Mobile fitters and garage mechanics keep asking us for a proper cantilever tool box, the kind whose trays swing out in steps so that everything is in view at once. I'd like five compartments: one deep one with at least 90 mm clear, and four shallow ones with at least 40 mm. The longest tools are 430 mm. With the box open I want a gap of at least 120 mm to reach into the deep one and 50 mm into each of the others.

It'll live on van racking, so shut, with everything that sticks out, it has to go into a bay 600 mm long, 240 mm wide and 330 mm high. People carry it in one hand, often gloved, so leave 35 mm of finger room. Plan on 15 kg of tools: about 9 kg in the deep compartment, the rest spread evenly over the others. Lifted the normal way with twice that inside, nothing may bend for good. Empty, it should weigh no more than 5.5 kg. Opening it should never take more than a one-handed pull of 30 N with the tools in, and it has to stay open by itself.

One padlock, the customer's own with a 6 mm shackle, should lock the whole thing. Expect damp, oily hands and knocks, but it won't be left out in the rain. We're planning on 50,000 a year. How you make it and who supplies what is up to you.

## Design

## What the brief asks of the structure

With 15 kg of tools and about 5.3 kg of box, the carried load is 20.3 × 9.81 = 199 N. The proof lift is 35.3 × 9.81 = 346 N. Each shallow tray holds about 1.5 kg in use. The load must pass from the floor to the hand through pivots that also let the trays swing.

## Five compartments that open at once

| Choice | Taken | Alternative, and why it loses |
|---|---|---|
| Layout | Full-width base, two mirrored stacks of two half-width trays | One stack of four full-width trays. To give 50 mm of reach past a 7 mm rim, each steps at least 57 mm, so the top one ends 228 mm or more off centre, at least 108 mm outside even a 240 mm wide foot, with nothing opposite to balance it |
| Tray drive | One long link through base, middle and top tray | Separate links for each tier: two movements a side instead of one |
| Handle | Its legs are also links | Handle on the lids: the carried load runs through the lid pivots, and the top trays need four more links |
| Shells | Folded channel with welded ends | Deep drawing: a 120 mm deep base needs either several draws or large corner radii, which take floor space |
| Sheet | Steel | Aluminium of equal bending stiffness is 1.4 times as thick and half the mass, but it dents more easily and wears spot-welding electrodes faster |

The base is 500 × 200 × 120 mm and each tray 500 × 98 × 49 mm. The end rims leave 478 mm for long tools.

## Two parallelograms a side

The short link and the lower half of the long link have the same 83 mm pitch, so the middle tray stays level. The upper half of the long link and the handle leg do the same for the top tray. The shared long link leaves one movement per side, and the top tray travels twice as far as the middle one.

The links lean 24° inward when shut and 24° outward when spread. Each tray steps 2 × 83 × sin 24° = 67.5 mm past the one below and lands on its end rim, which is the stop. This leaves 139 mm between the middle trays and 60 mm into each middle tray.

The pitch nearly fills the height available: the upper pivots sit 36.8 mm up a 49 mm panel, and the lid's cheek passes about 1 mm over the link's end. Neighbouring pivots are 25 mm apart. At full lean that puts the link axes 22.8 mm apart, so the 16 mm long link clears the 21.4 mm flattened handle leg by 4.1 mm.

## Staying put without a latch

A wave washer sits at each of the six link-to-tray pivots of a stack. I estimate 0.35 N·m of drag each, 2.1 N·m in all. The empty stack's weight gives about 1.1 N·m at most, so it stays where it is left. Tools add 15 N × (0.083 + 0.166) m × sin 24° = 1.5 N·m. The grip's lever is at least 0.25 m, so a loaded side opens with (2.1 + 1.1 + 1.5) / 0.25 = about 19 N.

## Two grips in one hand

Shut, the grips lie 0.6 mm apart over the centre and one hand closes round both. This matters, because lifting tends to spread the stacks.

Above their flats the legs lean 7° outward, so that the grips stand high and still meet. With the trays spread, the padlock tab passes the grip by 26 mm, and a finger needs 25 mm. On straight legs the grips would meet 31 mm lower, and the tab would pass by under 4 mm and could catch a finger.

The grip is 14 × 1 mm tube, with 521 mm between leg centres. Treated as simply supported, with 173 N at mid-span in the proof lift, it sees 173 × 521 / 4 / 124 mm³ = 182 MPa, against a yield of 235 MPa for S235. The inward pull that keeps the stacks together adds less than a tenth.

## Lids that clear the trays, and one padlock

Each lid turns on two rivets low in the top tray's ends. The inside of its roof passes 46.5 mm from the hinge and the tray's farthest corner is 44.9 mm away, which leaves 1.6 mm before coating and play. Open, the lid leans on the middle tray. Its skirt splays 12°, so that the closing stack pushes it up again.

A tab stands at the middle of each free edge. With the lids shut the two 8 mm holes line up, and one shackle holds both lids and both stacks.

## Pieces and how they are made

| Piece | Material | Process and what it asks |
|---|---|---|
| Base body, 4 tray bodies | DC01, 0.6 mm for the base, 0.5 mm for the trays | Parted from two coils and folded; one bend radius, narrow rims, walls bent last |
| 2 base ends, 8 tray ends | DC01, 0.8 mm | Progressive die; all pivot holes in one stroke, low sloped bosses clear of the bends |
| 2 lids | DC01, 0.6 mm | Notched blank, pressed and folded in one stroke, ears pierced in line, edges hemmed; corners left open |
| 2 padlock tabs | DC01, 1.5 mm | Progressive die; hole two thicknesses from the bend |
| 4 long and 4 short links | DC01 strip, 16 × 2 mm, zinc plated | Compound die, tumbled; equal pitches |
| 2 handles | S235 tube | Bent square twice and by 7° in each leg, legs pressed flat and pierced; bend radius of two diameters |
| 12 pivot rivets, 4 lid rivets | C10C, nickel plated | Cold headed with a 6 mm shoulder |
| 8 handle bushes | C10C, zinc plated | Cold headed, bore pierced |

Tray ends come in two hands. Each has five holes and serves both tiers, with two holes left empty in either place. That saves a second pair of dies.

Shells, lids and handles are powder coated, 70 µm. Panel holes are pierced 4.3 mm and finish near 4.16 mm, which suits a 4 mm rivet.

**Bought:** 8 semi-tubular rivets 4 × 8, 8 blind rivets ISO 15979 4 × 8, 8 spacers 4.1 × 6 × 3 mm, and 12 wave washers DIN 137 M6. Every rivet is set hard on a shoulder, bush or spacer, so the setting force never clamps the piece that turns.

## Order of assembly

1. Spot weld the ends to the bodies and the tabs to the lids. Coat shells, lids and handles separately, then print the warning inside the lids.
2. Rivet each lid to its top tray.
3. Put greased bushes in the handle's eyes, then rivet the handle to the middle tray and to the top tray.
4. Fit the links with their rivets and washers. Set the rivets with the top tray swung outward, so that the anvil reaches into the middle tray.
5. Lower the stacks onto the base one after the other, and fit each one's spacers and blind rivets from outside.

## Check against the brief

- **Depth:** met; 108 mm over the raised middle of the base floor for 90, 46 mm under the tray rims for 40.
- **430 mm tools:** met; 478 mm between end rims.
- **Reach:** met; 139 mm into the base for 120 and 60 mm into the middle trays for 50. The top trays' mouths are 82 mm wide, with the grip 80 mm above them.
- **Racking bay:** met; 535 mm over the handles, 208 mm over the lid skirts, 322 mm to the top of the grips, for 600 × 240 × 330 mm.
- **Finger room:** met; 72 mm for 35 over the padlock tabs, more elsewhere.
- **Empty mass:** met; 5.1 kg of steel and 0.2 kg of powder coat (1.8 m² × 70 µm × 1.5 g/cm³) make 5.3 kg against 5.5 kg at nominal thickness. Sheet 0.03 mm over throughout adds 0.2 kg, so the coils must be ordered to a closer upper limit. The hems, weld laps and the base's stiff rims are worth their weight, so the saving is in the sheet: with tray bodies of 0.6 mm and lids of 0.8 mm the box would carry (4 × 200 × 496 × 0.1 + 2 × 140 × 500 × 0.2) mm³ more steel, or 0.53 kg, and miss by 0.3 kg. The thinner sheet weakens the trays' rims, lets the lids dent sooner and takes a second coil for the bodies.
- **Twice the load:** the grips pass by the sum above; the rest of the load path, from the flattened legs to the floors, is to be worked out, then the whole tested. One grip alone sees 209 MPa at the rated load and would yield in the proof lift.
- **Pull under 30 N, stays open:** about 19 N by estimate; spread, the stacks' weight holds them on their stops; to be tested.
- **Padlock:** met; an 8 mm hole for a 6 mm shackle.
- **Damp, oily hands and knocks:** not shown; the tray rims and feet need the changes below, then a test, with oily gloves on the grips too.
- **50,000 a year:** the dies suit it; 32 rivets a box make 1.6 million a year, and the riveting stations are still to be planned.

Weak spots:

- On the shut box a lid opens only 99°; it goes further as the stack spreads.
- One side spread alone, with heavy trays over a light base, can tip the box. With the brief's load it stands, as about the edge of its feet 9 kg × 97 mm in the base outweighs 1.5 kg × (21.5 + 89) mm in the spread trays. Both lids are printed inside, where it shows while the trays are loaded: heavy tools in the base. That doesn't settle it: the buyer must say what the trays may hold over an empty base, or the stacks must be coupled to spread together.
- The trays' 7 mm rims may begin to yield at about 34 N sideways, a quarter less than in 0.6 mm sheet. A knock can exceed that, so they must be stiffened: a 5 mm lip like the base's adds 0.08 kg and leaves 42 mm of depth, but isn't in the model yet.
- The box stands on the feet of its end panels, where the coating will wear first. Against rust they need pads, for which the bay leaves 8 mm, or zinc-coated sheet.
- The lids meet with a 0.6 mm gap and do not overlap, so the box is not rainproof.

design.py (build123d, millimetres) builds the pieces and their assembly, and ends with product, the parts list, where each made piece names the folder of its shop programs. Its other words: bodies: what moves as one, the first standing still; joins: how the copies of a body hold; joints: a tree, each at 0 in the pose drawn; stops: copies that meet at the end of a range; loops: pins that close a linkage; followers: pushed along until they touch; order: each copy with the way it comes from, and how far; show: about six seconds of the product at work; set: formed after fitting; carries: the load of its use; yearly: how many are made in a year; spec: the ratings, loads, sizes and flows of such a product.

FILE: design.py
from math import acos, atan2, cos, degrees, hypot, pi, radians, sin, sqrt, tan

from build123d import *


# Shells: a folded channel with a flanged panel spot welded over each end
LENGTH = 500
BASE_W, BASE_H = 200, 120
TRAY_W, TRAY_H = 98, 49
SHEET, TRAY_SHEET, END_T, BEND_R = 0.6, 0.5, 0.8, 1  # the end panels carry the pivots and are thicker; the tray bodies are thinner to save weight
RIM, END_RIM = 7, 11  # the end rims lie on the long rims
BASE_RIM, BASE_LIP = 11, 5  # a wider rim with a lip turned down stiffens the base's tall walls
# Spot welds of 4 mm, 6 from a flange's edge, 30 apart at most and two at least on a side; a straight 13 mm electrode passes the end rim to the feet
FOOT_LAP, SIDE_LAP, LAP_TAPER = 24, 16, 3
NOTCH = 1  # relief at each end of a flange
RUNNER, ARCH_W, ARCH_H = 24, 68, 10  # the base stands on two runners, its ends relieved between them; the floor follows that arch
END_FOLD = BEND_R + END_T
WALL_L = LENGTH - 2 * END_FOLD
BASE, TRAY = (BASE_W, BASE_H, True), (TRAY_W, TRAY_H, False)  # width, height, and whether it is the base

# Linkage: two parallelograms a side; at either end of the swing each tray lands on the rim below
PITCH, SPACING = 83, 25
SWING = 24  # lean of the links either side of upright
SHIFT, RISE = PITCH * sin(radians(SWING)), PITCH * cos(radians(SWING))
LOW_Z = 10
HIGH_Z = LOW_Z + RISE - TRAY_H
FOOT_X, FOOT_Z = (BASE_W - TRAY_W) / 2 + SHIFT, BASE_H + LOW_Z - RISE
LOW_HOLES = [(x, LOW_Z) for x in (-SPACING, 0, SPACING)]
HIGH_HOLES = [(x - SHIFT, HIGH_Z) for x in (0, SPACING)]
FOOT_HOLES = [(FOOT_X - x, FOOT_Z) for x in (SPACING, 0)]
BASE_HOLES = [(hand * x, z) for hand in (1, -1) for x, z in FOOT_HOLES]
LEFT_HOLES = LOW_HOLES + HIGH_HOLES  # one end panel serves both tiers; the high pair is on the left, seen from outside
RIGHT_HOLES = [(-x, z) for x, z in LEFT_HOLES]
BOSS_D, BOSS_H = 10, 1.2  # on the base they lie under the links
LINK_W, LINK_T, LINK_END = 16, 2, 8
LINK_TIP_R, LINK_CORNER_R = 9, 2

# Pivots: each rivet is set hard on a shoulder, bush or sleeve, which leaves the link, handle or lid free to turn
RIVET_D, SHOULDER_D = 4, 6
HOLE_D = 4.3  # once coated, the 4.1 to 4.2 mm that ISO 15979 asks
EYE_D, LINK_EYE_D = SHOULDER_D + 0.35, SHOULDER_D + 0.15  # in powder-coated and in plated pieces
DOME = (8.5, 1.8, 6.4, 0.7)  # semi-tubular rivet: diameter and height of its head, and of its clinch
BLIND = (8, 1.3, 5.6, 3.5)  # ISO 15979 blind rivet, likewise
CLINCH_BORE, MANDREL_D = 2.8, 2.2
WAVE_D, WAVE_BORE, WAVE_T, WAVE_GAP = 12, 6.4, 0.5, 0.7  # DIN 137 wave washer between link and tray: it presses with about 300 N and drags with 350 N mm
SLEEVE_BORE, SLEEVE_L = 4.1, 3  # spacer on each blind rivet
FLANGE_D, FLANGE_T, HANDLE_PLAY = 10, 2, 0.5  # a flanged bush keeps the handle clear of the lid's cheek
BOSS_Y = LENGTH / 2 + BOSS_H
LINK_Y, HANDLE_Y = BOSS_Y + WAVE_GAP, BOSS_Y + FLANGE_T + HANDLE_PLAY / 2
LINK_SHOULDER = WAVE_GAP + LINK_T

# Handle
TUBE_D, TUBE_R = 14, 28
TUBE_WALL = 1
GRIP_H, GRIP_X = 114, 12.5  # above the upper rivet and outward of it; the two grips meet when the box is shut
FLAT_END, FLARE = 7.5, 1.2 * TUBE_D
FLAT_W, FLAT_T = pi * (TUBE_D - TUBE_WALL) / 2 + TUBE_WALL, 2 * TUBE_WALL
SLIT = 0.1  # what is left of the bore where the tube closes
BUSH_L = FLANGE_T + FLAT_T + HANDLE_PLAY
DRAIN_D, DRAIN_Z = 3, PITCH + FLAT_END + 12  # drain and vent low in the inner side of each leg

# Lid, as shut, from its pivot: x outward, z up.
LID_T, LID_R, LID_PLAY = 0.6, 2, 0.4
LID_Y = BOSS_Y + LID_PLAY + LID_T
LID_SHOULDER = LID_T + 2 * LID_PLAY
LID_SEAM = 0.6  # between the two shut lids
HEM_R, EDGE_HEM = 2 * LID_T, 8  # outer radius of a hem, and its width along the free edge
HEEL_HEM = 5  # the skirt is hemmed too, as it bears on the middle tray
LIP_Z = TRAY_H - LOW_Z + 2 * HEM_R
FREE_X, CREASE_X, CREASE_R = LID_SEAM / 2 - (BASE_W - TRAY_W) / 2 - SPACING, -52, 20
RIDGE, ROOF_SLOPE = (-3, 48.2), 9
EAVE_X, EAVE_R, CORNER_R = 25, 2.8, 3
SKIRT_H, SKIRT_SLOPE = 14, 12
BAND_W, LEDGE = 104, 5
PANEL_X, PANEL_R, PANEL_DRAFT = -58, 11, 25
EAR_R, SCOOP, SCOOP_R = 9.5, (-28, 44), 15
CHEEK, TIP_X = (-55, 36), -73  # the cheek passes over the long link's end
EAVE = Pos(EAVE_X, RIDGE[1] - (EAVE_X - RIDGE[0]) * tan(radians(ROOF_SLOPE))) * Rot(0, 0, SKIRT_SLOPE - 90)  # x runs down the skirt's outer face
EAVE_ROUND = EAVE * Pos(EAVE_R * tan(radians(90 - ROOF_SLOPE - SKIRT_SLOPE) / 2), -EAVE_R)
HEEL = EAVE * Pos(SKIRT_H, -HEM_R)
LID_PLUMB = 207  # how far an open lid hangs with the trays spread
HEMS = [(Pos(FREE_X + HEM_R, LIP_Z - HEM_R) * Rot(0, 0, 180), -1, EDGE_HEM), (HEEL, 1, HEEL_HEM)]  # centre, the side that the sheet comes in on, width

# Padlock tab: the eye takes a 6 mm shackle
TAB_W, TAB_H, TAB_R = 30, 16, 2
TAB_FOOT, TAB_T = 20, 1.5
SHACKLE_D, SHACKLE_Z = 8, 9.5

STACKS = {"right": (0, -6), "left": (180, -3)}


def folded(points, thickness, radius):
    """The section of sheet folded along a middle line."""
    with BuildSketch() as section:
        with BuildLine():
            FilletPolyline(*points, radius=radius + thickness / 2)
        trace(line_width=thickness)
    return section.sketch


def floor_line(half, up, arched):
    """The floor from -half to half, drawn `up` above the underside of the feet."""
    kinks = []
    if arched:
        slope = atan2(ARCH_H, (BASE_W - ARCH_W) / 2 - RUNNER)
        shift = up * tan(slope / 2)
        kinks = [(ARCH_W / 2 + shift, ARCH_H + up), (BASE_W / 2 - RUNNER + shift, up)]
    right = [*kinks, (half, up)]
    return [(-x, z) for x, z in reversed(right)] + right


def body_line(width, height, base, sheet):
    """The middle line of a channel, from rim to rim."""
    side, top = width / 2 - END_T, height - END_T - sheet / 2
    wall, lip = side - sheet / 2, side - BASE_RIM + sheet / 2
    rim = [(wall, top), (lip, top), (lip, height - END_T - BASE_LIP)] if base else [(wall, top), (side - RIM, top)]
    return [(-x, z) for x, z in reversed(rim)] + floor_line(wall, END_T + sheet / 2, base) + rim


def make_body(width, height, base):
    """Floor, long walls and their rims."""
    sheet = SHEET if base else TRAY_SHEET
    with BuildPart() as body:
        with BuildSketch(Plane.XZ):
            add(folded(body_line(width, height, base, sheet), sheet, BEND_R))
        extrude(amount=WALL_L / 2, both=True)
    return body.part


def end_outline(width, height, base):
    """The flat face of an end panel, anticlockwise, up to where its bends begin."""
    half, top = width / 2 - END_FOLD, height - END_FOLD
    return [*floor_line(half, END_FOLD, base), (half, top), (-half, top)]


def end_flanges(width, height, base):
    """From, to, reach and taper of an end panel's rim, its feet, and last its two sides."""
    *floor, right, left = map(Vector, end_outline(width, height, base))
    lap = lambda a, b, reach: (a + (b - a).normalized() * NOTCH, b - (b - a).normalized() * NOTCH, reach, LAP_TAPER)
    feet = [lap(a, b, FOOT_LAP) for a, b in zip(floor, floor[1:])]
    return [(right, left, END_RIM, 0), *feet, lap(floor[-1], right, SIDE_LAP), lap(left, floor[0], SIDE_LAP)]


def make_end(width, height, base, holes):
    """An end panel, outer face on z = 0: its flanges fold inward round the channel, the pivot bosses stand outward."""
    with BuildPart() as end:
        with BuildSketch():
            Polygon(*end_outline(width, height, base), align=None)
        extrude(amount=-END_T)
        for a, b, reach, taper in end_flanges(width, height, base):
            along, length = (b - a).normalized(), (b - a).length
            out = along.cross(Vector(0, 0, 1))
            with BuildSketch(Plane(a - (0, 0, END_FOLD), x_dir=-out, z_dir=along)):
                Circle(END_FOLD)
                Circle(BEND_R, mode=Mode.SUBTRACT)
                Rectangle(END_FOLD, END_FOLD, align=(Align.MAX, Align.MIN), mode=Mode.INTERSECT)
            extrude(amount=length)
            with BuildSketch(Plane(a + out * BEND_R, x_dir=along, z_dir=out)):
                Polygon((0, -END_FOLD), (taper, -reach), (length - taper, -reach), (length, -END_FOLD), align=None)
            extrude(amount=END_T)
        up = (Align.CENTER, Align.CENTER, Align.MIN)
        with Locations(*holes):
            Cone(BOSS_D / 2 + BOSS_H, BOSS_D / 2, BOSS_H, align=up)
            with Locations((0, 0, -END_T)):
                Cone(BOSS_D / 2 + BOSS_H, BOSS_D / 2, BOSS_H, align=up, mode=Mode.SUBTRACT)
            Hole(HOLE_D / 2)
    return end.part


def make_base_body():
    return make_body(*BASE)


def make_tray_body():
    return make_body(*TRAY)


def make_base_end():
    return make_end(*BASE, BASE_HOLES)


def make_tray_end_left():
    return make_end(*TRAY, LEFT_HOLES)


def make_tray_end_right():
    return make_end(*TRAY, RIGHT_HOLES)


def link_outline(pitches):
    """Corners of a link, each with its radius; the first hole is the origin."""
    tip = LINK_END + LINK_TIP_R * (sqrt(2) - 1)
    foot = [(-LINK_W / 2, LINK_W / 2 - tip, LINK_CORNER_R), (0, -tip, LINK_TIP_R), (LINK_W / 2, LINK_W / 2 - tip, LINK_CORNER_R)]
    return foot + [(-x, pitches * PITCH - y, r) for x, y, r in foot]


def make_link(pitches):
    """A flat strap with a hole at each pitch."""
    corners = link_outline(pitches)
    with BuildPart() as link:
        with BuildSketch():
            with BuildLine():
                FilletPolyline(*[c[:2] for c in corners], radius=[c[2] for c in corners], close=True)
            make_face()
            with Locations(*[(0, k * PITCH) for k in range(pitches + 1)]):
                Circle(LINK_EYE_D / 2, mode=Mode.SUBTRACT)
        extrude(amount=LINK_T)
    return link.part


def make_long_link():
    return make_link(2)


def make_short_link():
    return make_link(1)


def make_handle():
    """A U of tube with its legs pressed flat to the inside; the origin is on the axis of the lower rivets."""
    tube_y, flat_y = HANDLE_Y + TUBE_D / 2, HANDLE_Y + FLAT_T / 2
    flat_z, top = PITCH + FLAT_END, PITCH + GRIP_H
    leg = Pos(0, tube_y, flat_z) * Rot(0, degrees(atan2(GRIP_X, top - flat_z)), 0)  # above its flat each leg leans outward
    flat, mouth = Plane((0, flat_y, flat_z)), Plane(leg * Pos(0, 0, FLARE))
    with BuildPart() as handle:
        with BuildLine():
            FilletPolyline(mouth.origin, (GRIP_X, tube_y, top), (GRIP_X, 0, top), radius=TUBE_R)
        with BuildSketch(mouth):
            Circle(TUBE_D / 2)
            Circle(TUBE_D / 2 - TUBE_WALL, mode=Mode.SUBTRACT)
        sweep()
        for inset, mode in ((0, Mode.ADD), (TUBE_WALL, Mode.SUBTRACT)):
            with BuildSketch(flat):
                SlotOverall(FLAT_W - 2 * inset, max(FLAT_T - 2 * inset, SLIT))
            with BuildSketch(mouth):
                Circle(TUBE_D / 2 - inset)
            loft(mode=mode)
        with BuildSketch(flat):
            SlotOverall(FLAT_W, FLAT_T)
        extrude(amount=-(PITCH + 2 * FLAT_END))
        with Locations(Plane.XZ.offset(-flat_y)), Locations((0, 0), (0, PITCH)):
            Cylinder(EYE_D / 2, 2 * FLAT_T, mode=Mode.SUBTRACT)
        with Locations(Plane.XZ.offset(-HANDLE_Y)), Locations((0, DRAIN_Z)):
            Cylinder(DRAIN_D / 2, TUBE_D / 2, mode=Mode.SUBTRACT)
        mirror(about=Plane.XZ)
    return handle.part


def lid_form():
    """The solid that the lid's outside encloses, run out past its edges."""
    run_out, bottom, top = FREE_X - 2 * EDGE_HEM, -2 * EAR_R, LIP_Z + 15
    band_top = (2 * RIDGE[0] - CREASE_X, 2 * RIDGE[1] - LIP_Z)
    roof = Plane((RIDGE[0], 0, RIDGE[1])).rotated((0, ROOF_SLOPE, 0))
    panel_l = LID_Y - LEDGE - BAND_W / 2
    with BuildPart() as form:
        with BuildSketch(Plane.XZ) as section:
            Polygon((run_out, bottom), (band_top[0], bottom), band_top, (CREASE_X, LIP_Z), (run_out, LIP_Z), align=None)
            fillet(section.vertices().sort_by_distance((CREASE_X, LIP_Z))[0], CREASE_R)
        extrude(amount=LID_Y, both=True)
        with BuildSketch(Plane.XY.offset(LIP_Z - LID_R)):
            with Locations((PANEL_X, 0)), GridLocations(0, BAND_W + panel_l, 1, 2):
                RectangleRounded(EAVE_X + LEDGE - PANEL_X, panel_l, PANEL_R, align=(Align.MIN, Align.CENTER))
        extrude(amount=top - LIP_Z + LID_R, taper=PANEL_DRAFT)
        # The panels' feet are rounded first; roof and skirt are then cut, and their edges rounded
        inside = lambda edge: 1 < abs(edge.center().Y) < LID_Y - 1
        fillet([e for e in form.edges().filter_by(inside) if e.bounding_box().max.Z < top - 1], LID_R)
        split(bisect_by=roof, keep=Keep.BOTTOM)
        split(bisect_by=Plane((EAVE_X, 0, EAVE.position.Y)).rotated((0, 90 - SKIRT_SLOPE, 0)), keep=Keep.BOTTOM)
        fillet(form.faces().filter_by(roof)[0].edges().sort_by(Axis.X)[0], EAVE_R)
        fillet(form.edges().group_by(Axis.X)[-2], CORNER_R)
        fillet(form.faces().filter_by(roof)[0].edges().sort_by(Axis.X)[-1], EAVE_R)
    return form.part


def ear_tangent(point, way):
    """Where a straight edge from the point runs into the round of the ear."""
    turn = atan2(point[1], point[0]) + way * acos(EAR_R / hypot(*point))
    return EAR_R * cos(turn), EAR_R * sin(turn)


def cheek_outline():
    """The corners of a cheek's cut edge, from the skirt round the ear to the free edge."""
    back = tuple((EAVE * Pos(SKIRT_H, -CORNER_R)).position)[:2]
    return back, ear_tangent(back, -1), ear_tangent(SCOOP, 1), SCOOP, CHEEK, (TIP_X, CHEEK[1]), (FREE_X + HEM_R, LIP_Z - EAVE_R)


def lid_shell():
    """Roof with two raised panels, and the skirt and cheeks folded down from it, up to where the hems begin."""
    back, rear, front, *edge = cheek_outline()
    heel, over = (EAVE * Pos(SKIRT_H, CORNER_R)).position, 2 * LIP_Z
    with BuildPart() as shell:
        add(lid_form())
        offset(amount=-LID_T, openings=[shell.faces().sort_by(Axis.Z)[0], shell.faces().sort_by(Axis.X)[0]])
        with BuildSketch(Plane.XZ) as side:
            with BuildLine():
                Polyline(rear, back, heel, (heel.X, over), (edge[-1][0], over), *edge[::-1], front)
                ThreePointArc(front, (0, -EAR_R), rear)
            make_face()
            for corner, radius in zip(edge, (SCOOP_R, SCOOP_R, LID_T)):
                fillet(side.vertices().sort_by_distance(corner)[0], radius)
            Circle(EYE_D / 2, mode=Mode.SUBTRACT)
        extrude(amount=LID_Y, both=True, mode=Mode.INTERSECT)
        # The corners between skirt and cheeks are notched open
        with BuildSketch(Plane.XZ.offset(LID_Y), Plane.XZ.offset(-LID_Y)), Locations(EAVE * Pos(CORNER_R + LID_T, 0)):
            Rectangle(SKIRT_H, 2 * CORNER_R, align=(Align.MIN, Align.CENTER))
        extrude(amount=CORNER_R, both=True, mode=Mode.SUBTRACT)
    return shell.part


def make_lid():
    """The shell, its free edge and its skirt hemmed to the inside."""
    with BuildPart() as lid:
        add(lid_shell())
        for centre, side, width in HEMS:
            with BuildSketch(Plane(Plane.XZ.location * centre)):
                with BuildLine():
                    middle = HEM_R - LID_T / 2
                    ThreePointArc((0, middle), (middle, 0), (0, -middle))
                    Line((0, -side * middle), (HEM_R - width, -side * middle))
                trace(line_width=LID_T)
            extrude(amount=LID_Y - CORNER_R, both=True)
    return lid.part


def make_padlock_tab():
    """An angle; the origin is under its outer corner."""
    with BuildPart() as tab:
        with BuildSketch(Plane.XZ):
            add(folded([(TAB_T / 2, TAB_H), (TAB_T / 2, TAB_T / 2), (TAB_FOOT, TAB_T / 2)], TAB_T, BEND_R))
        extrude(amount=TAB_W / 2, both=True)
        fillet(tab.edges().filter_by(Axis.X).group_by(Axis.Z)[-1] + tab.edges().filter_by(Axis.Z).group_by(Axis.X)[-1], TAB_R)
        with Locations(Plane.YZ), Locations((0, SHACKLE_Z)):
            Hole(SHACKLE_D / 2)
    return tab.part


def make_rivet(length, head_d, head_h, clinch_d, clinch_h, shoulder=False, blind=False):
    """A rivet as set: its head is on z = 0."""
    grip, neck = length + END_T, (SHOULDER_D if shoulder else RIVET_D) / 2
    step = [(RIVET_D / 2, -length), (neck, -length)] if shoulder else []
    with BuildPart() as rivet:
        with BuildSketch(Plane.XZ) as half:
            with BuildLine():
                Polyline((0, head_h), (0, -grip - clinch_h), (clinch_d / 2, -grip - clinch_h), (clinch_d / 2, -grip), (RIVET_D / 2, -grip), *step, (neck, 0), (head_d / 2, 0))
                TangentArc((0, head_h), (head_d / 2, 0), tangent=(1, 0))
            make_face()
            fillet(half.vertices().group_by(Axis.Y)[0].sort_by(Axis.X)[-1], 0.5)
        revolve(axis=Axis.Z)
        if blind:
            Hole(MANDREL_D / 2)
        else:
            with Locations((0, 0, -grip - clinch_h)):
                Cylinder(CLINCH_BORE / 2, 2 * clinch_h, mode=Mode.SUBTRACT)
    return rivet.part


def make_pivot_rivet():
    return make_rivet(LINK_SHOULDER, *DOME, shoulder=True)


def make_lid_rivet():
    return make_rivet(LID_SHOULDER, *DOME, shoulder=True)


def make_ring(outer, bore, length):
    with BuildPart() as ring:
        with BuildSketch():
            Circle(outer / 2)
            Circle(bore / 2, mode=Mode.SUBTRACT)
        extrude(amount=length)
    return ring.part


def make_handle_bush():
    """The flange stands on z = 0."""
    with BuildPart() as bush:
        add([make_ring(FLANGE_D, SLEEVE_BORE, FLANGE_T), make_ring(SHOULDER_D, SLEEVE_BORE, BUSH_L)])
    return bush.part


def lid_opening(lean):
    """The angle at which the lid's heel, or further open its eave, meets the outer wall of the middle tray."""
    wall = TRAY_W / 2 - SPACING - SHIFT - PITCH * sin(radians(lean))
    rounds = (HEEL.position, HEM_R), (EAVE_ROUND.position, EAVE_R)
    return min(degrees(atan2(c.Y, c.X) + acos(max((wall + r) / c.length, -1))) for c, r in rounds)


class Stack:
    """Where the pieces of one side stand, and where its pivots lie on the middle plane."""

    def __init__(self, turn, lean):
        side, step = Rot(0, 0, turn), Vector(PITCH * sin(radians(lean)), 0, PITCH * cos(radians(lean)))
        at = lambda place, holes: [place * Pos(x, 0, z) for x, z in holes]
        self.lean, self.opened = lean, lid_opening(lean)
        self.middle = side * Pos(FOOT_X, 0, FOOT_Z - LOW_Z) * Pos(step)
        self.top = self.middle * Pos(SHIFT, 0, LOW_Z - HIGH_Z) * Pos(step)
        self.feet = at(side, FOOT_HOLES)  # short link, long link
        self.low = at(self.middle, LOW_HOLES)  # short link, long link, handle
        self.high = at(self.top, HIGH_HOLES)  # long link, handle
        self.hinge = self.top * Pos(SPACING, 0, LOW_Z)
        self.short, self.long, self.handle = [pivot * Rot(0, lean, 0) for pivot in (*self.feet, self.low[2])]
        self.lid = self.hinge * Rot(0, self.opened, 0)
        self.axis, self.outward = [(side * Pos(way)).position for way in ((0, 1, 0), (1, 0, 0))]


def both_ends(places, y):
    """Each place moved to the two ends of the box, with its z pointing out of the end."""
    return [place * Rot(0, 0, turn) * Pos(0, -y, 0) * Rot(90, 0, 0) for place in places for turn in (0, 180)]


stacks = [Stack(*pose) for pose in STACKS.values()]

if __name__ == "__main__":
    trays = [place for s in stacks for place in (s.middle, s.top)]
    feet = [pivot for s in stacks for pivot in s.feet]
    link_pivots = [pivot for s in stacks for pivot in (*s.low[:2], s.high[0])]
    handle_pivots = [pivot for s in stacks for pivot in (s.low[2], s.high[1])]
    base_body, base_end, tray_body = make_base_body(), make_base_end(), make_tray_body()
    left_end, right_end = make_tray_end_left(), make_tray_end_right()
    lid, tab, handle = make_lid(), make_padlock_tab(), make_handle()
    long_link, short_link, bush = make_long_link(), make_short_link(), make_handle_bush()
    pivot_rivet, lid_rivet = make_pivot_rivet(), make_lid_rivet()
    handle_rivet, base_rivet = make_rivet(BUSH_L, *DOME), make_rivet(SLEEVE_L, *BLIND, blind=True)
    washer, sleeve = make_ring(WAVE_D, WAVE_BORE, WAVE_T), make_ring(SHOULDER_D, SLEEVE_BORE, SLEEVE_L)
    assembly = Compound(children=[
        Location() * base_body,  # Base body-1
        *[place * base_end for place in both_ends([Location()], LENGTH / 2)],  # Base end
        *[place * tray_body for place in trays],  # Tray body
        *[place * left_end for place in both_ends(trays, LENGTH / 2)[::2]],  # Tray end left
        *[place * right_end for place in both_ends(trays, LENGTH / 2)[1::2]],  # Tray end right
        *[s.lid * lid for s in stacks],  # Lid
        *[s.lid * Pos(FREE_X, 0, LIP_Z) * tab for s in stacks],  # Padlock tab
        *[s.handle * handle for s in stacks],  # Handle
        *[place * long_link for place in both_ends([s.long for s in stacks], LINK_Y)],  # Long link
        *[place * short_link for place in both_ends([s.short for s in stacks], LINK_Y)],  # Short link
        *[place * pivot_rivet for place in both_ends(link_pivots, BOSS_Y + LINK_SHOULDER)],  # Pivot rivet
        *[place * washer for place in both_ends(link_pivots, BOSS_Y)],  # Washer
        *[place * handle_rivet for place in both_ends(handle_pivots, BOSS_Y + BUSH_L)],  # Handle rivet
        *[place * bush for place in both_ends(handle_pivots, BOSS_Y)],  # Handle bush
        *[place * lid_rivet for place in both_ends([s.hinge for s in stacks], BOSS_Y + LID_SHOULDER)],  # Lid rivet
        *[place * base_rivet for place in both_ends(feet, BOSS_Y + SLEEVE_L)],  # Base rivet
        *[place * sleeve for place in both_ends(feet, BOSS_Y)],  # Base sleeve
    ])


def copies(piece, first, count):
    return [f"{piece}-{first + k}" for k in range(count)]


def put(names, way, travel=20):
    return {"put": names, "from": list(way), "travel": travel}


def from_ends(names, axis):
    """Steps for copies that alternate between the two ends."""
    return [put(names[::2], -axis), put(names[1::2], axis)]


def shell(name, body, ends, axis):
    """The spot welds of a shell, and its steps as a group."""
    return [[end, body, "weld"] for end in ends], {"group": name, "steps": [{"put": [body]}, *from_ends(ends, axis)]}

def loaded_link(link, rivets, washers, way):
    """Steps for a link that takes its rivets and wave washers lying flat, and goes onto the trays with them."""
    return [{"group": "loaded " + link, "steps": [{"put": [link]}, put(rivets, way), put(washers, -way)]}, put(["@loaded " + link], way)]


def mechanism(side, k, s):
    """Bodies, joins, joints, loops, stops, followers and steps of assembly of one stack."""
    n = lambda word: f"{side} {word}"
    mine = lambda count, *pieces: [copies(piece, count * k + 1, count) for piece in pieces]
    (lid,), (tab,), (handle,) = mine(1, "Lid", "Padlock tab", "Handle")
    tray_bodies, lefts, rights = mine(2, "Tray body", "Tray end left", "Tray end right")
    longs, shorts, lid_rivets = mine(2, "Long link", "Short link", "Lid rivet")
    handle_rivets, bushes, base_rivets, sleeves = mine(4, "Handle rivet", "Handle bush", "Base rivet", "Base sleeve")
    rivets, washers = mine(6, "Pivot rivet", "Washer")
    pin = lambda pivot, end: {"at": (pivot * Pos(0, end * LINK_Y, 0)).position, "axis": s.axis}
    hinge = lambda name, on, moves, pivot, end, **more: {"name": n(name), "type": "hinge", "on": on, "moves": n(moves), **pin(pivot, end), **more}
    loop = lambda a, b, pivot, end: {"between": [n(a), n(b)], **pin(pivot, end)}
    shut, spread = -SWING - s.lean, SWING - s.lean
    closed, hanging = -s.opened, lid_opening(SWING) - s.opened
    middle_welds, middle = shell(n("middle tray"), tray_bodies[0], [lefts[0], rights[0]], s.axis)
    top_welds, top = shell(n("top tray"), tray_bodies[1], [lefts[1], rights[1]], s.axis)
    lid_up = (s.lid * Pos(0, 0, 1)).position - s.lid.position
    links = [step for end, way in enumerate((-s.axis, s.axis)) for link, held in ((shorts[end], slice(end, 2, 2)), (longs[end], slice(2 + end, 6, 2)))
             for step in loaded_link(link, rivets[held], washers[held], way)]
    return {
        "bodies": {
            n("middle tray"): [tray_bodies[0], lefts[0], rights[0], *rivets[:4], *washers[:4], *handle_rivets[:2], *bushes[:2]],
            n("top tray"): [tray_bodies[1], lefts[1], rights[1], *rivets[4:], *washers[4:], *handle_rivets[2:], *bushes[2:], *lid_rivets],
            n("long link 1"): longs[:1], n("long link 2"): longs[1:], n("short link 1"): shorts[:1], n("short link 2"): shorts[1:],
            n("handle"): [handle], n("lid"): [lid, tab]},
        "joins": [*middle_welds, *top_welds, [tab, lid, "weld"],  # spot welds; the tab has two, behind the hem
                  *[[rivet, (lefts, rights)[i % 2][i >= 4], "stake"] for i, rivet in enumerate(rivets + lid_rivets)]],
        "joints": [
            hinge("foot", "base", "long link 1", s.feet[1], -1),
            hinge("far foot", "base", "long link 2", s.feet[1], 1),
            hinge("short foot", "base", "short link 1", s.feet[0], -1),
            hinge("far short foot", "base", "short link 2", s.feet[0], 1),
            hinge("middle pivot", n("long link 1"), "middle tray", s.low[1], -1),
            # Six wave washers hold the empty stack anywhere, and it opens with 13 N at the grip; loaded, its weight takes it to either stop
            hinge("handle", n("middle tray"), "handle", s.low[2], -1, range=[shut, spread], holds_by=[washers[2], longs[0]]),
            hinge("top pivot", n("handle"), "top tray", s.high[1], -1),
            # The lid is a free flap: open, it leans on the middle tray, and falls further as the stack spreads until it hangs plumb
            hinge("lid", n("top tray"), "lid", s.hinge, -1, range=[closed, hanging], after={n("handle"): spread}, holds_by="hand")],
        "loops": [
            loop("short link 1", "middle tray", s.low[0], -1), loop("short link 2", "middle tray", s.low[0], 1),
            loop("long link 2", "middle tray", s.low[1], 1), loop("long link 2", "top tray", s.high[0], 1),
            loop("long link 1", "top tray", s.high[0], -1)],
        "stops": [
            *[{"joint": n("handle"), "at": at, "between": [lefts[1], lefts[0]]} for at in (shut, spread)],  # the middle tray lands on the base at the same time
            {"joint": n("lid"), "at": closed, "between": [lid, lefts[1]]},
            {"joint": n("lid"), "at": hanging, "between": [lid, lefts[0]]}],
        "followers": [{"joint": n("lid"), "between": [lid, lefts[0]], "toward": 1}],  # as the stack shuts, the middle tray pushes an open lid upright
        "order": [
            middle, top, {"group": n("lid"), "steps": [{"put": [lid]}, put([tab], lid_up)]},
            {"group": n("lidded tray"), "steps": [{"put": ["@" + n("top tray")]}, put(["@" + n("lid")], s.outward, 120), *from_ends(lid_rivets, s.axis)]},
            # The bushes are greased and sit in the handle's eyes
            {"group": n("handle"), "steps": [{"put": [handle]}, *from_ends(bushes, -s.axis)]},
            # The links are riveted with the top tray swung outward, so that the anvil reaches into the middle tray
            {"group": n("stack"), "steps": [
                {"put": ["@" + n("middle tray")]}, put(["@" + n("handle")], (0, 0, 1), 120), *from_ends(handle_rivets[:2], s.axis),
                put(["@" + n("lidded tray")], s.outward, 120), *from_ends(handle_rivets[2:], s.axis), *links]},
            put(["@" + n("stack")], (0, 0, 1), 100), *from_ends(sleeves, s.axis), *from_ends(base_rivets, s.axis)]}


sides = [mechanism(side, k, s) for k, (side, s) in enumerate(zip(STACKS, stacks))]
both = lambda key: [item for side in sides for item in side[key]]
base_welds, base_group = shell("base", "Base body-1", copies("Base end", 1, 2), Vector(0, 1, 0))
pose = lambda lean, lid: {f"{side} {joint}": angle for side, s in zip(STACKS, stacks) for joint, angle in (("handle", lean - s.lean), ("lid", lid - s.opened))}
leaning = lambda lean: pose(lean, lid_opening(lean) - 1)
red = lambda folder, material="steel DC01": {"folder": folder, "material": material, "finish": "#d21f26 paint"}  # powder coat
plated = lambda folder, material="steel DC01": {"folder": folder, "material": material, "finish": "zinc steel"}
shouldered = lambda folder: {"folder": folder, "material": "cold-heading steel C10C", "finish": "nickel", "set": True}

product = {
    "name": "Cantilever tool box",
    "yearly": 50000,
    "pieces": {
        "Base body": red("base_body"), "Base end": red("base_end"), "Tray body": red("tray_body"),
        "Tray end left": red("tray_end_left"), "Tray end right": red("tray_end_right"),
        "Lid": red("lid"), "Padlock tab": red("padlock_tab"), "Handle": red("handle", "mild steel S235"),
        "Long link": plated("long_link"), "Short link": plated("short_link"),
        "Pivot rivet": shouldered("pivot_rivet"), "Lid rivet": shouldered("lid_rivet"), "Handle bush": plated("handle_bush", "cold-heading steel C10C"),
        "Handle rivet": {"bought": "semi-tubular oval head rivet 4 x 8, nickel-plated steel", "material": "steel", "finish": "nickel", "set": True},
        "Base rivet": {"bought": "blind rivet ISO 15979 4 x 8, zinc-plated steel", "material": "steel", "finish": "zinc steel", "set": True},
        "Base sleeve": {"bought": f"spacer sleeve {SLEEVE_BORE} x {SHOULDER_D} x {SLEEVE_L}, zinc-plated steel", "material": "steel", "finish": "zinc steel"},
        "Washer": {"bought": "DIN137 M6"}},
    "bodies": {"base": ["Base body-1"], **sides[0]["bodies"], **sides[1]["bodies"]},
    "joins": base_welds + both("joins"),
    "joints": both("joints"),
    "loops": both("loops"),
    "stops": both("stops"),
    "followers": both("followers"),
    # Shells, lids and handles are powder coated after the welds and before the first rivet; the lids are then printed inside: heavy tools in the base
    "order": [base_group, {"put": ["@base"]}, *both("order")],
    "show": [{"move": leaning(-SWING), "seconds": 1}, {"move": pose(-SWING, 0), "seconds": 1.2}, {"move": leaning(-SWING), "seconds": 1.2},
             *[{"move": leaning(lean), "seconds": 0.6, "steady": True} for lean in (-SWING / 2, 0, SWING / 2)], {"move": pose(SWING, LID_PLUMB), "seconds": 0.8}],
    "spec": {"grams": 5100, "loads": [{"on": f"Handle-{k}", "newtons": 100, "way": [0, 0, 1]} for k in (1, 2)]},
    "carries": [{"on": ["Base body-1"], "newtons": 90}, {"on": copies("Tray body", 1, 4), "newtons": 60}],  # 15 kg of tools
}
